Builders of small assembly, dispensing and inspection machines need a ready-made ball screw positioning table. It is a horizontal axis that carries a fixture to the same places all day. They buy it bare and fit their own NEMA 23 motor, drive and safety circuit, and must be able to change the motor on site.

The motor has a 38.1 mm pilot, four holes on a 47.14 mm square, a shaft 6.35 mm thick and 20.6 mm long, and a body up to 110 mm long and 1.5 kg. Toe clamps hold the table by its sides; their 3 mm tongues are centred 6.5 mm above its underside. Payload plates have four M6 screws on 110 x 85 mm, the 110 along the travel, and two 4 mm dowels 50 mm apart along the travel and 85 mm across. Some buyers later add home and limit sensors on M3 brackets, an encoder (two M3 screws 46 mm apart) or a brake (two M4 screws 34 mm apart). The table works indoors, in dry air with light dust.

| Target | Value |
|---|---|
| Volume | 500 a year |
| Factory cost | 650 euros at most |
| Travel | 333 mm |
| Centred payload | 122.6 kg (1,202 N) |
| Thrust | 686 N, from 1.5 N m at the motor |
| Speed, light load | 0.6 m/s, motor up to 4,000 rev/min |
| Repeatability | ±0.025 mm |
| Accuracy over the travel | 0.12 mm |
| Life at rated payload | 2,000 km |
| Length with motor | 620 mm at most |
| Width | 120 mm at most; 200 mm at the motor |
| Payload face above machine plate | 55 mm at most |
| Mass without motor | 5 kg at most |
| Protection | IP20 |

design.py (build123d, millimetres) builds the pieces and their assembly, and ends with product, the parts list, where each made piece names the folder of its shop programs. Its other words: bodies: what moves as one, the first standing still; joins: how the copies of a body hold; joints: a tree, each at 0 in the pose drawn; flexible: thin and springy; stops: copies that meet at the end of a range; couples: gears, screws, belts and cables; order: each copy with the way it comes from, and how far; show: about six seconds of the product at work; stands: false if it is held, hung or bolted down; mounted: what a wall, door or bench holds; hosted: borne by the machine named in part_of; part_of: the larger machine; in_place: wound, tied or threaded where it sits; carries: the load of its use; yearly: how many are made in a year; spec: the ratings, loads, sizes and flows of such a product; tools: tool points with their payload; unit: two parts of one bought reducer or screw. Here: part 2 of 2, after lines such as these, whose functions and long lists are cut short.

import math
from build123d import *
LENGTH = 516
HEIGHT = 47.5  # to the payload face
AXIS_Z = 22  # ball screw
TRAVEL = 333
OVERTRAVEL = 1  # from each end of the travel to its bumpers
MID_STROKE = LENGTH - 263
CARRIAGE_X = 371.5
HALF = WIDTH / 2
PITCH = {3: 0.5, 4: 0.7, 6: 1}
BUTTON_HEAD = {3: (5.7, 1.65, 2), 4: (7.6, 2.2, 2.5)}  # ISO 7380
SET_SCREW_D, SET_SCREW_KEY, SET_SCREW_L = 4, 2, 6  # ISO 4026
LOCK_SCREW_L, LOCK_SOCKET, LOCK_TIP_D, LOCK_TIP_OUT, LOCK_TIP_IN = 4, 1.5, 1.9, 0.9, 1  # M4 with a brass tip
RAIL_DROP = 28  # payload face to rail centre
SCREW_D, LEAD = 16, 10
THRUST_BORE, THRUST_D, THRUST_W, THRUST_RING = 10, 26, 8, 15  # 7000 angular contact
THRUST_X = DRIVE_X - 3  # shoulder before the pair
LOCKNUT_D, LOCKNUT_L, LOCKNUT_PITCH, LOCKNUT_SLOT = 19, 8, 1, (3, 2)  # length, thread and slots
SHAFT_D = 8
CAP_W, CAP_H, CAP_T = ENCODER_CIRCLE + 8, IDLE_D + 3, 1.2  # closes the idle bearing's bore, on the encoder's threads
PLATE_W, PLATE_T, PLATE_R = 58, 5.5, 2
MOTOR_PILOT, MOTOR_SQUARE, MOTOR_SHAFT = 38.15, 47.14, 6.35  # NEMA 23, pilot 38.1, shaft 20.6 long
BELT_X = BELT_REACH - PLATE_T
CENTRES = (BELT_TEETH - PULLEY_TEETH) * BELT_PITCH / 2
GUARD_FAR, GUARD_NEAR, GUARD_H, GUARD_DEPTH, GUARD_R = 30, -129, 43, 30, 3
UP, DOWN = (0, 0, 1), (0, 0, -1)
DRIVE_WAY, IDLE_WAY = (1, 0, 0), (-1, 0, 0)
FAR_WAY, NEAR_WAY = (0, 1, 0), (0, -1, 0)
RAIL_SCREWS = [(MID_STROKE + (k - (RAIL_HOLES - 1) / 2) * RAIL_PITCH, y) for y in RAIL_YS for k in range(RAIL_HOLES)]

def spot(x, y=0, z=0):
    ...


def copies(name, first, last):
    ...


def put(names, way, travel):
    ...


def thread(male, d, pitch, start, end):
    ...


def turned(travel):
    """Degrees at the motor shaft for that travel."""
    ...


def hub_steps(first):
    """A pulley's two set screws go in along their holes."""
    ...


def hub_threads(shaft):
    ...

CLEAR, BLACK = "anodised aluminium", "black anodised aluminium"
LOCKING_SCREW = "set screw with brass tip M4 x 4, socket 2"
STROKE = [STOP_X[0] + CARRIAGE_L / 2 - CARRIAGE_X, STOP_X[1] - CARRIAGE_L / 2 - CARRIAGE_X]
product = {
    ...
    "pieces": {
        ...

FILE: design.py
        "Locknut": {"bought": "precision slotted locknut M10 x 1, 19 x 8, radial locking", "material": "steel C45", "finish": "blackened steel", "grams": 10,
                    "threads": [thread(False, THRUST_BORE, LOCKNUT_PITCH, [0, 0, 0], [0, 0, LOCKNUT_L]),
                                thread(False, SET_SCREW_D, PITCH[SET_SCREW_D], [-LOCKNUT_D / 2, 0, LOCKNUT_L / 2], [-THRUST_BORE / 2, 0, LOCKNUT_L / 2])]},
        "Screw pulley": {"bought": "timing pulley GT3, 32 teeth, 9 mm belt, two flanges, bore 8, face recessed to order", "material": "aluminium 6061", "finish": BLACK, "grams": 25, "threads": hub_threads(SHAFT_D)},
        "Motor pulley": {"bought": "timing pulley GT3, 32 teeth, 9 mm belt, no flanges, bore 6.35", "material": "aluminium 6061", "finish": BLACK, "grams": 23, "threads": hub_threads(MOTOR_SHAFT)},
        # Neoprene on glass cords; full thrust takes 93 N of the 180 or so that it may pull
        "Belt": {"bought": "timing belt GT3, 3 mm pitch, 9 wide, endless, 291 long, 97 teeth", "material": "rubber", "finish": "black rubber", "grams": 6.5, "flexible": True},
        "Bumper": {"bought": "polyurethane bumper 10 x 20, 95 Shore A", "material": "TPU", "finish": "black rubber", "grams": 1.9},
        "Dowel": {"bought": "ISO2338 4x12"},
        "Rail screw": {"bought": "ISO4762 M3x8", "finish": "blackened steel"},
        "Block screw": {"bought": "ISO4762 M3x6", "finish": "blackened steel"},
        "Retainer screw": {"bought": "ISO4762 M3x12", "finish": "blackened steel"},
        "End screw": {"bought": "ISO4762 M4x20", "finish": "blackened steel"},
        "Nut screw": {"bought": "ISO4762 M4x14", "finish": "blackened steel"},
        "Housing screw": {"bought": "ISO4762 M4x25", "finish": "blackened steel"},
        "Plate screw": {"bought": "ISO7380 M4x8", "finish": "blackened steel"},
        "Cover screw": {"bought": "ISO7380 M3x12", "finish": "stainless steel"},
        "Flag screw": {"bought": "ISO7380 M3x6", "finish": "stainless steel"},
        "End cap screw": {"bought": "ISO7380 M3x6", "finish": "stainless steel"},
        "Guard screw": {"bought": "ISO10642 M4x8", "finish": "stainless steel"},
        "Set screw": {"bought": "ISO4026 M4x6", "finish": "blackened steel"},
        "Locking screw": {"bought": LOCKING_SCREW, "material": "steel, 45H", "finish": "blackened steel", "grams": 0.18,
                          "threads": [thread(True, SET_SCREW_D, PITCH[SET_SCREW_D], [0, 0, LOCK_TIP_OUT], [0, 0, LOCK_SCREW_L])]},
        "Brass tip": {"bought": LOCKING_SCREW, "material": "brass", "finish": "brass", "grams": 0.05},
    },
    "bodies": {
        "frame": ["Base-1"],
        "carriage": ["Carriage-1", "Ball nut-1", "Sensor flag-1", *copies("Guide block", 1, 4), *copies("Block screw", 1, 16), *copies("Nut screw", 1, 4), *copies("Flag screw", 1, 2)],
        "screw": ["Ball screw-1", "Idle bearing inner ring-1", "Circlip-1", *copies("Thrust bearing inner ring", 1, 2), "Bearing spacer-1", "Locknut-1", "Locking screw-1", "Brass tip-1",
                  "Screw pulley-1", *copies("Set screw", 1, 2)],
        "motor pulley": ["Motor pulley-1", *copies("Set screw", 3, 4)],
    },
    "joins": [
        *[[dowel, "Base-1", "press"] for dowel in copies("Dowel", 1, 2)],
        *[[bumper, "Idle end block-1", "press"] for bumper in copies("Bumper", 1, 2)],
        *[[bumper, "Drive end block-1", "press"] for bumper in copies("Bumper", 3, 4)],
        ["Idle bearing inner ring-1", "Ball screw-1", "press"],
        ["Circlip-1", "Ball screw-1", "snap"],
    ],
    "joints": [
        {"name": "travel", "type": "slide", "on": "frame", "moves": "carriage", "at": spot(CARRIAGE_X, 0, HEIGHT - RAIL_DROP), "axis": DRIVE_WAY, "range": STROKE},
        {"name": "screw", "type": "hinge", "on": "frame", "moves": "screw", "at": spot(THRUST_X + THRUST_W, 0, AXIS_Z), "axis": IDLE_WAY},
        # The motor pulley runs on the customer's motor, one set screw on that shaft's flat; only the carriage's stops limit its turning.
        {"name": "motor shaft", "type": "hinge", "on": "frame", "moves": "motor pulley", "at": spot(LENGTH + BELT_X, -CENTRES, AXIS_Z), "axis": IDLE_WAY, "hosted": True,
         "range": [turned(end) for end in STROKE]},
    ],
    "stops": [
        {"joint": "travel", "at": STROKE[0], "between": ["Carriage-1", "Bumper-1"]},
        {"joint": "travel", "at": STROKE[1], "between": ["Carriage-1", "Bumper-3"]},
    ],
    "couples": [
        {"follows": "screw", "drive": "motor shaft", "between": ["Motor pulley-1", "Screw pulley-1"], "belt": "Belt-1"},
        {"follows": "travel", "drive": "screw", "ratio": LEAD / 360, "between": ["Ball nut-1", "Ball screw-1"], "unit": True},
    ],
    "tools": [{"on": "Carriage-1", "at": spot(CARRIAGE_X, 0, HEIGHT), "payload_kg": 122.6}],
    "carries": [{"on": ["Carriage-1"], "newtons": 1202}],
    # Set screws and the screws of blocks, nut and retainer go in with medium thread locker.
    "order": [
        {"put": ["Base-1"]},
        # Each rail is pushed against its shoulder while its screws are driven, from the middle outward
        put(copies("Guide rail", 1, 2), UP, 30),
        put(copies("Rail screw", 1, len(RAIL_SCREWS)), UP, 35),
        put(["Dowel-1"], IDLE_WAY, 15),
        put(["Dowel-2"], DRIVE_WAY, 15),
        # The piloted nut and the motor side's blocks are tightened here; the far blocks once they run on their rail, from above and through the key notches
        {"group": "slide", "steps": [
            {"put": ["Carriage-1"]},
            put(copies("Guide block", 1, 4), DOWN, 30),
            put(copies("Block screw", 1, 16), UP, 30),
            put(["Ball screw-1", "Ball nut-1"], DRIVE_WAY, 440),
            put(copies("Nut screw", 1, 4), DRIVE_WAY, 25),
            put(["Idle bearing inner ring-1", "Idle bearing outer ring-1"], IDLE_WAY, 15),
            put(["Circlip-1"], IDLE_WAY, 10),
        ]},
        put(["@slide"], DRIVE_WAY, 510),
        {"group": "idle end", "steps": [{"put": ["Idle end block-1"]}, put(copies("Bumper", 1, 2), DRIVE_WAY, 10)]},
        put(["@idle end"], IDLE_WAY, 25),
        {"group": "drive end", "steps": [
            {"put": ["Drive end block-1"]},
            put(["Thrust bearing inner ring-2", "Thrust bearing outer ring-2"], IDLE_WAY, 20),
            put(["Thrust bearing inner ring-1", "Thrust bearing outer ring-1"], IDLE_WAY, 15),
            put(["Bearing retainer-1"], IDLE_WAY, 10),
            put(copies("Retainer screw", 1, 4), IDLE_WAY, 20),  # crosswise, to 0.8 N m
            put(copies("Bumper", 3, 4), IDLE_WAY, 10),
        ]},
        put(["@drive end"], DRIVE_WAY, 65),
        put(["Bearing spacer-1"], DRIVE_WAY, 40),
        # The locking screw is started here, and tightened once the nut has clamped the inner rings
        {"group": "locknut", "steps": [{"put": ["Locknut-1"]}, put(["Locking screw-1", "Brass tip-1"], UP, 10)]},
        put(["@locknut"], DRIVE_WAY, 35),
        # Each end block's screws are driven with the carriage run up to it, so that nut and screw centre the block
        put(copies("End screw", 5, 8), DRIVE_WAY, 30),
        put(copies("End screw", 1, 4), IDLE_WAY, 30),
        put(["Belt housing-1"], DRIVE_WAY, 35),
        put(copies("Housing screw", 1, 4), DRIVE_WAY, 40),
        put(["Motor plate-1"], IDLE_WAY, 15),
        put(copies("Plate screw", 1, 4), DRIVE_WAY, 35),  # to 1.5 N m; a key reaches them inside the belt's runs
        # The slack loop is opened over a flange, and goes into its grooves with the pulley; the set screws are then tightened from above
        {"group": "screw pulley", "steps": [{"put": ["Screw pulley-1"]}, *hub_steps(1), {"put": ["Belt-1"], "in_place": "opened"}]},
        put(["@screw pulley"], DRIVE_WAY, 30),
        # This pulley is fixed to the motor on the bench, 4.5 off its face, and slides through plate and housing into the belt.
        # The plate then draws the belt to 47 N a run, so that neither run goes slack at full thrust; the motor must bear 94 N at the belt's middle
        {"group": "motor pulley", "steps": [{"put": ["Motor pulley-1"]}, *hub_steps(3)]},
        put(["@motor pulley"], IDLE_WAY, 30),
        put(["Belt guard-1"], DRIVE_WAY, 35),
        put(["Guard screw-1"], NEAR_WAY, 15),
        put(["Guard screw-2"], FAR_WAY, 30),
        put(["End cap-1"], IDLE_WAY, 15),
        put(copies("End cap screw", 1, 2), IDLE_WAY, 20),
        put(["Sensor flag-1"], NEAR_WAY, 15),
        put(copies("Flag screw", 1, 2), NEAR_WAY, 20),
        put(["Cover-1"], UP, 20),
        put(copies("Cover screw", 1, 4), UP, 20),
    ],
    "show": [
        {"move": {"motor shaft": turned(STROKE[0] + OVERTRAVEL)}, "seconds": 1.8},
        {"move": {"motor shaft": turned(MID_STROKE - CARRIAGE_X)}, "seconds": 1.2},
        {"move": {"motor shaft": turned(STROKE[1] - OVERTRAVEL)}, "seconds": 1.2},
        {"move": {"motor shaft": turned(MID_STROKE - CARRIAGE_X)}, "seconds": 1},
        {"move": {"motor shaft": turned(0)}, "seconds": 0.8},
    ],
    "stands": False,
    "mounted": ["Base-1"],  # by the customer's toe clamps, with the motor plate over an edge or the base on risers
    "part_of": "positioning machine with a NEMA 23 motor",
    "spec": {
        "size": [CAP_T + BUTTON_HEAD[3][1] + LENGTH + GUARD_DEPTH, HALF - GUARD_NEAR, PLATE_W],
        "grams": 4500,
        "mates": [["Motor plate-1", "NEMA 23"], ["Carriage-1", "M6"]],
        "work": [{"drive": "motor shaft", "by": "motor", "out": "travel", "travel": TRAVEL, "newtons": 686, "rated": 1500}],  # rated is what the customer's motor must give for full thrust
        "loads": [{"on": "Carriage-1", "newtons": 1202, "way": DOWN, "at": spot(CARRIAGE_X, 0, HEIGHT)}, {"joint": "travel", "newtons": 686}],
    },
}
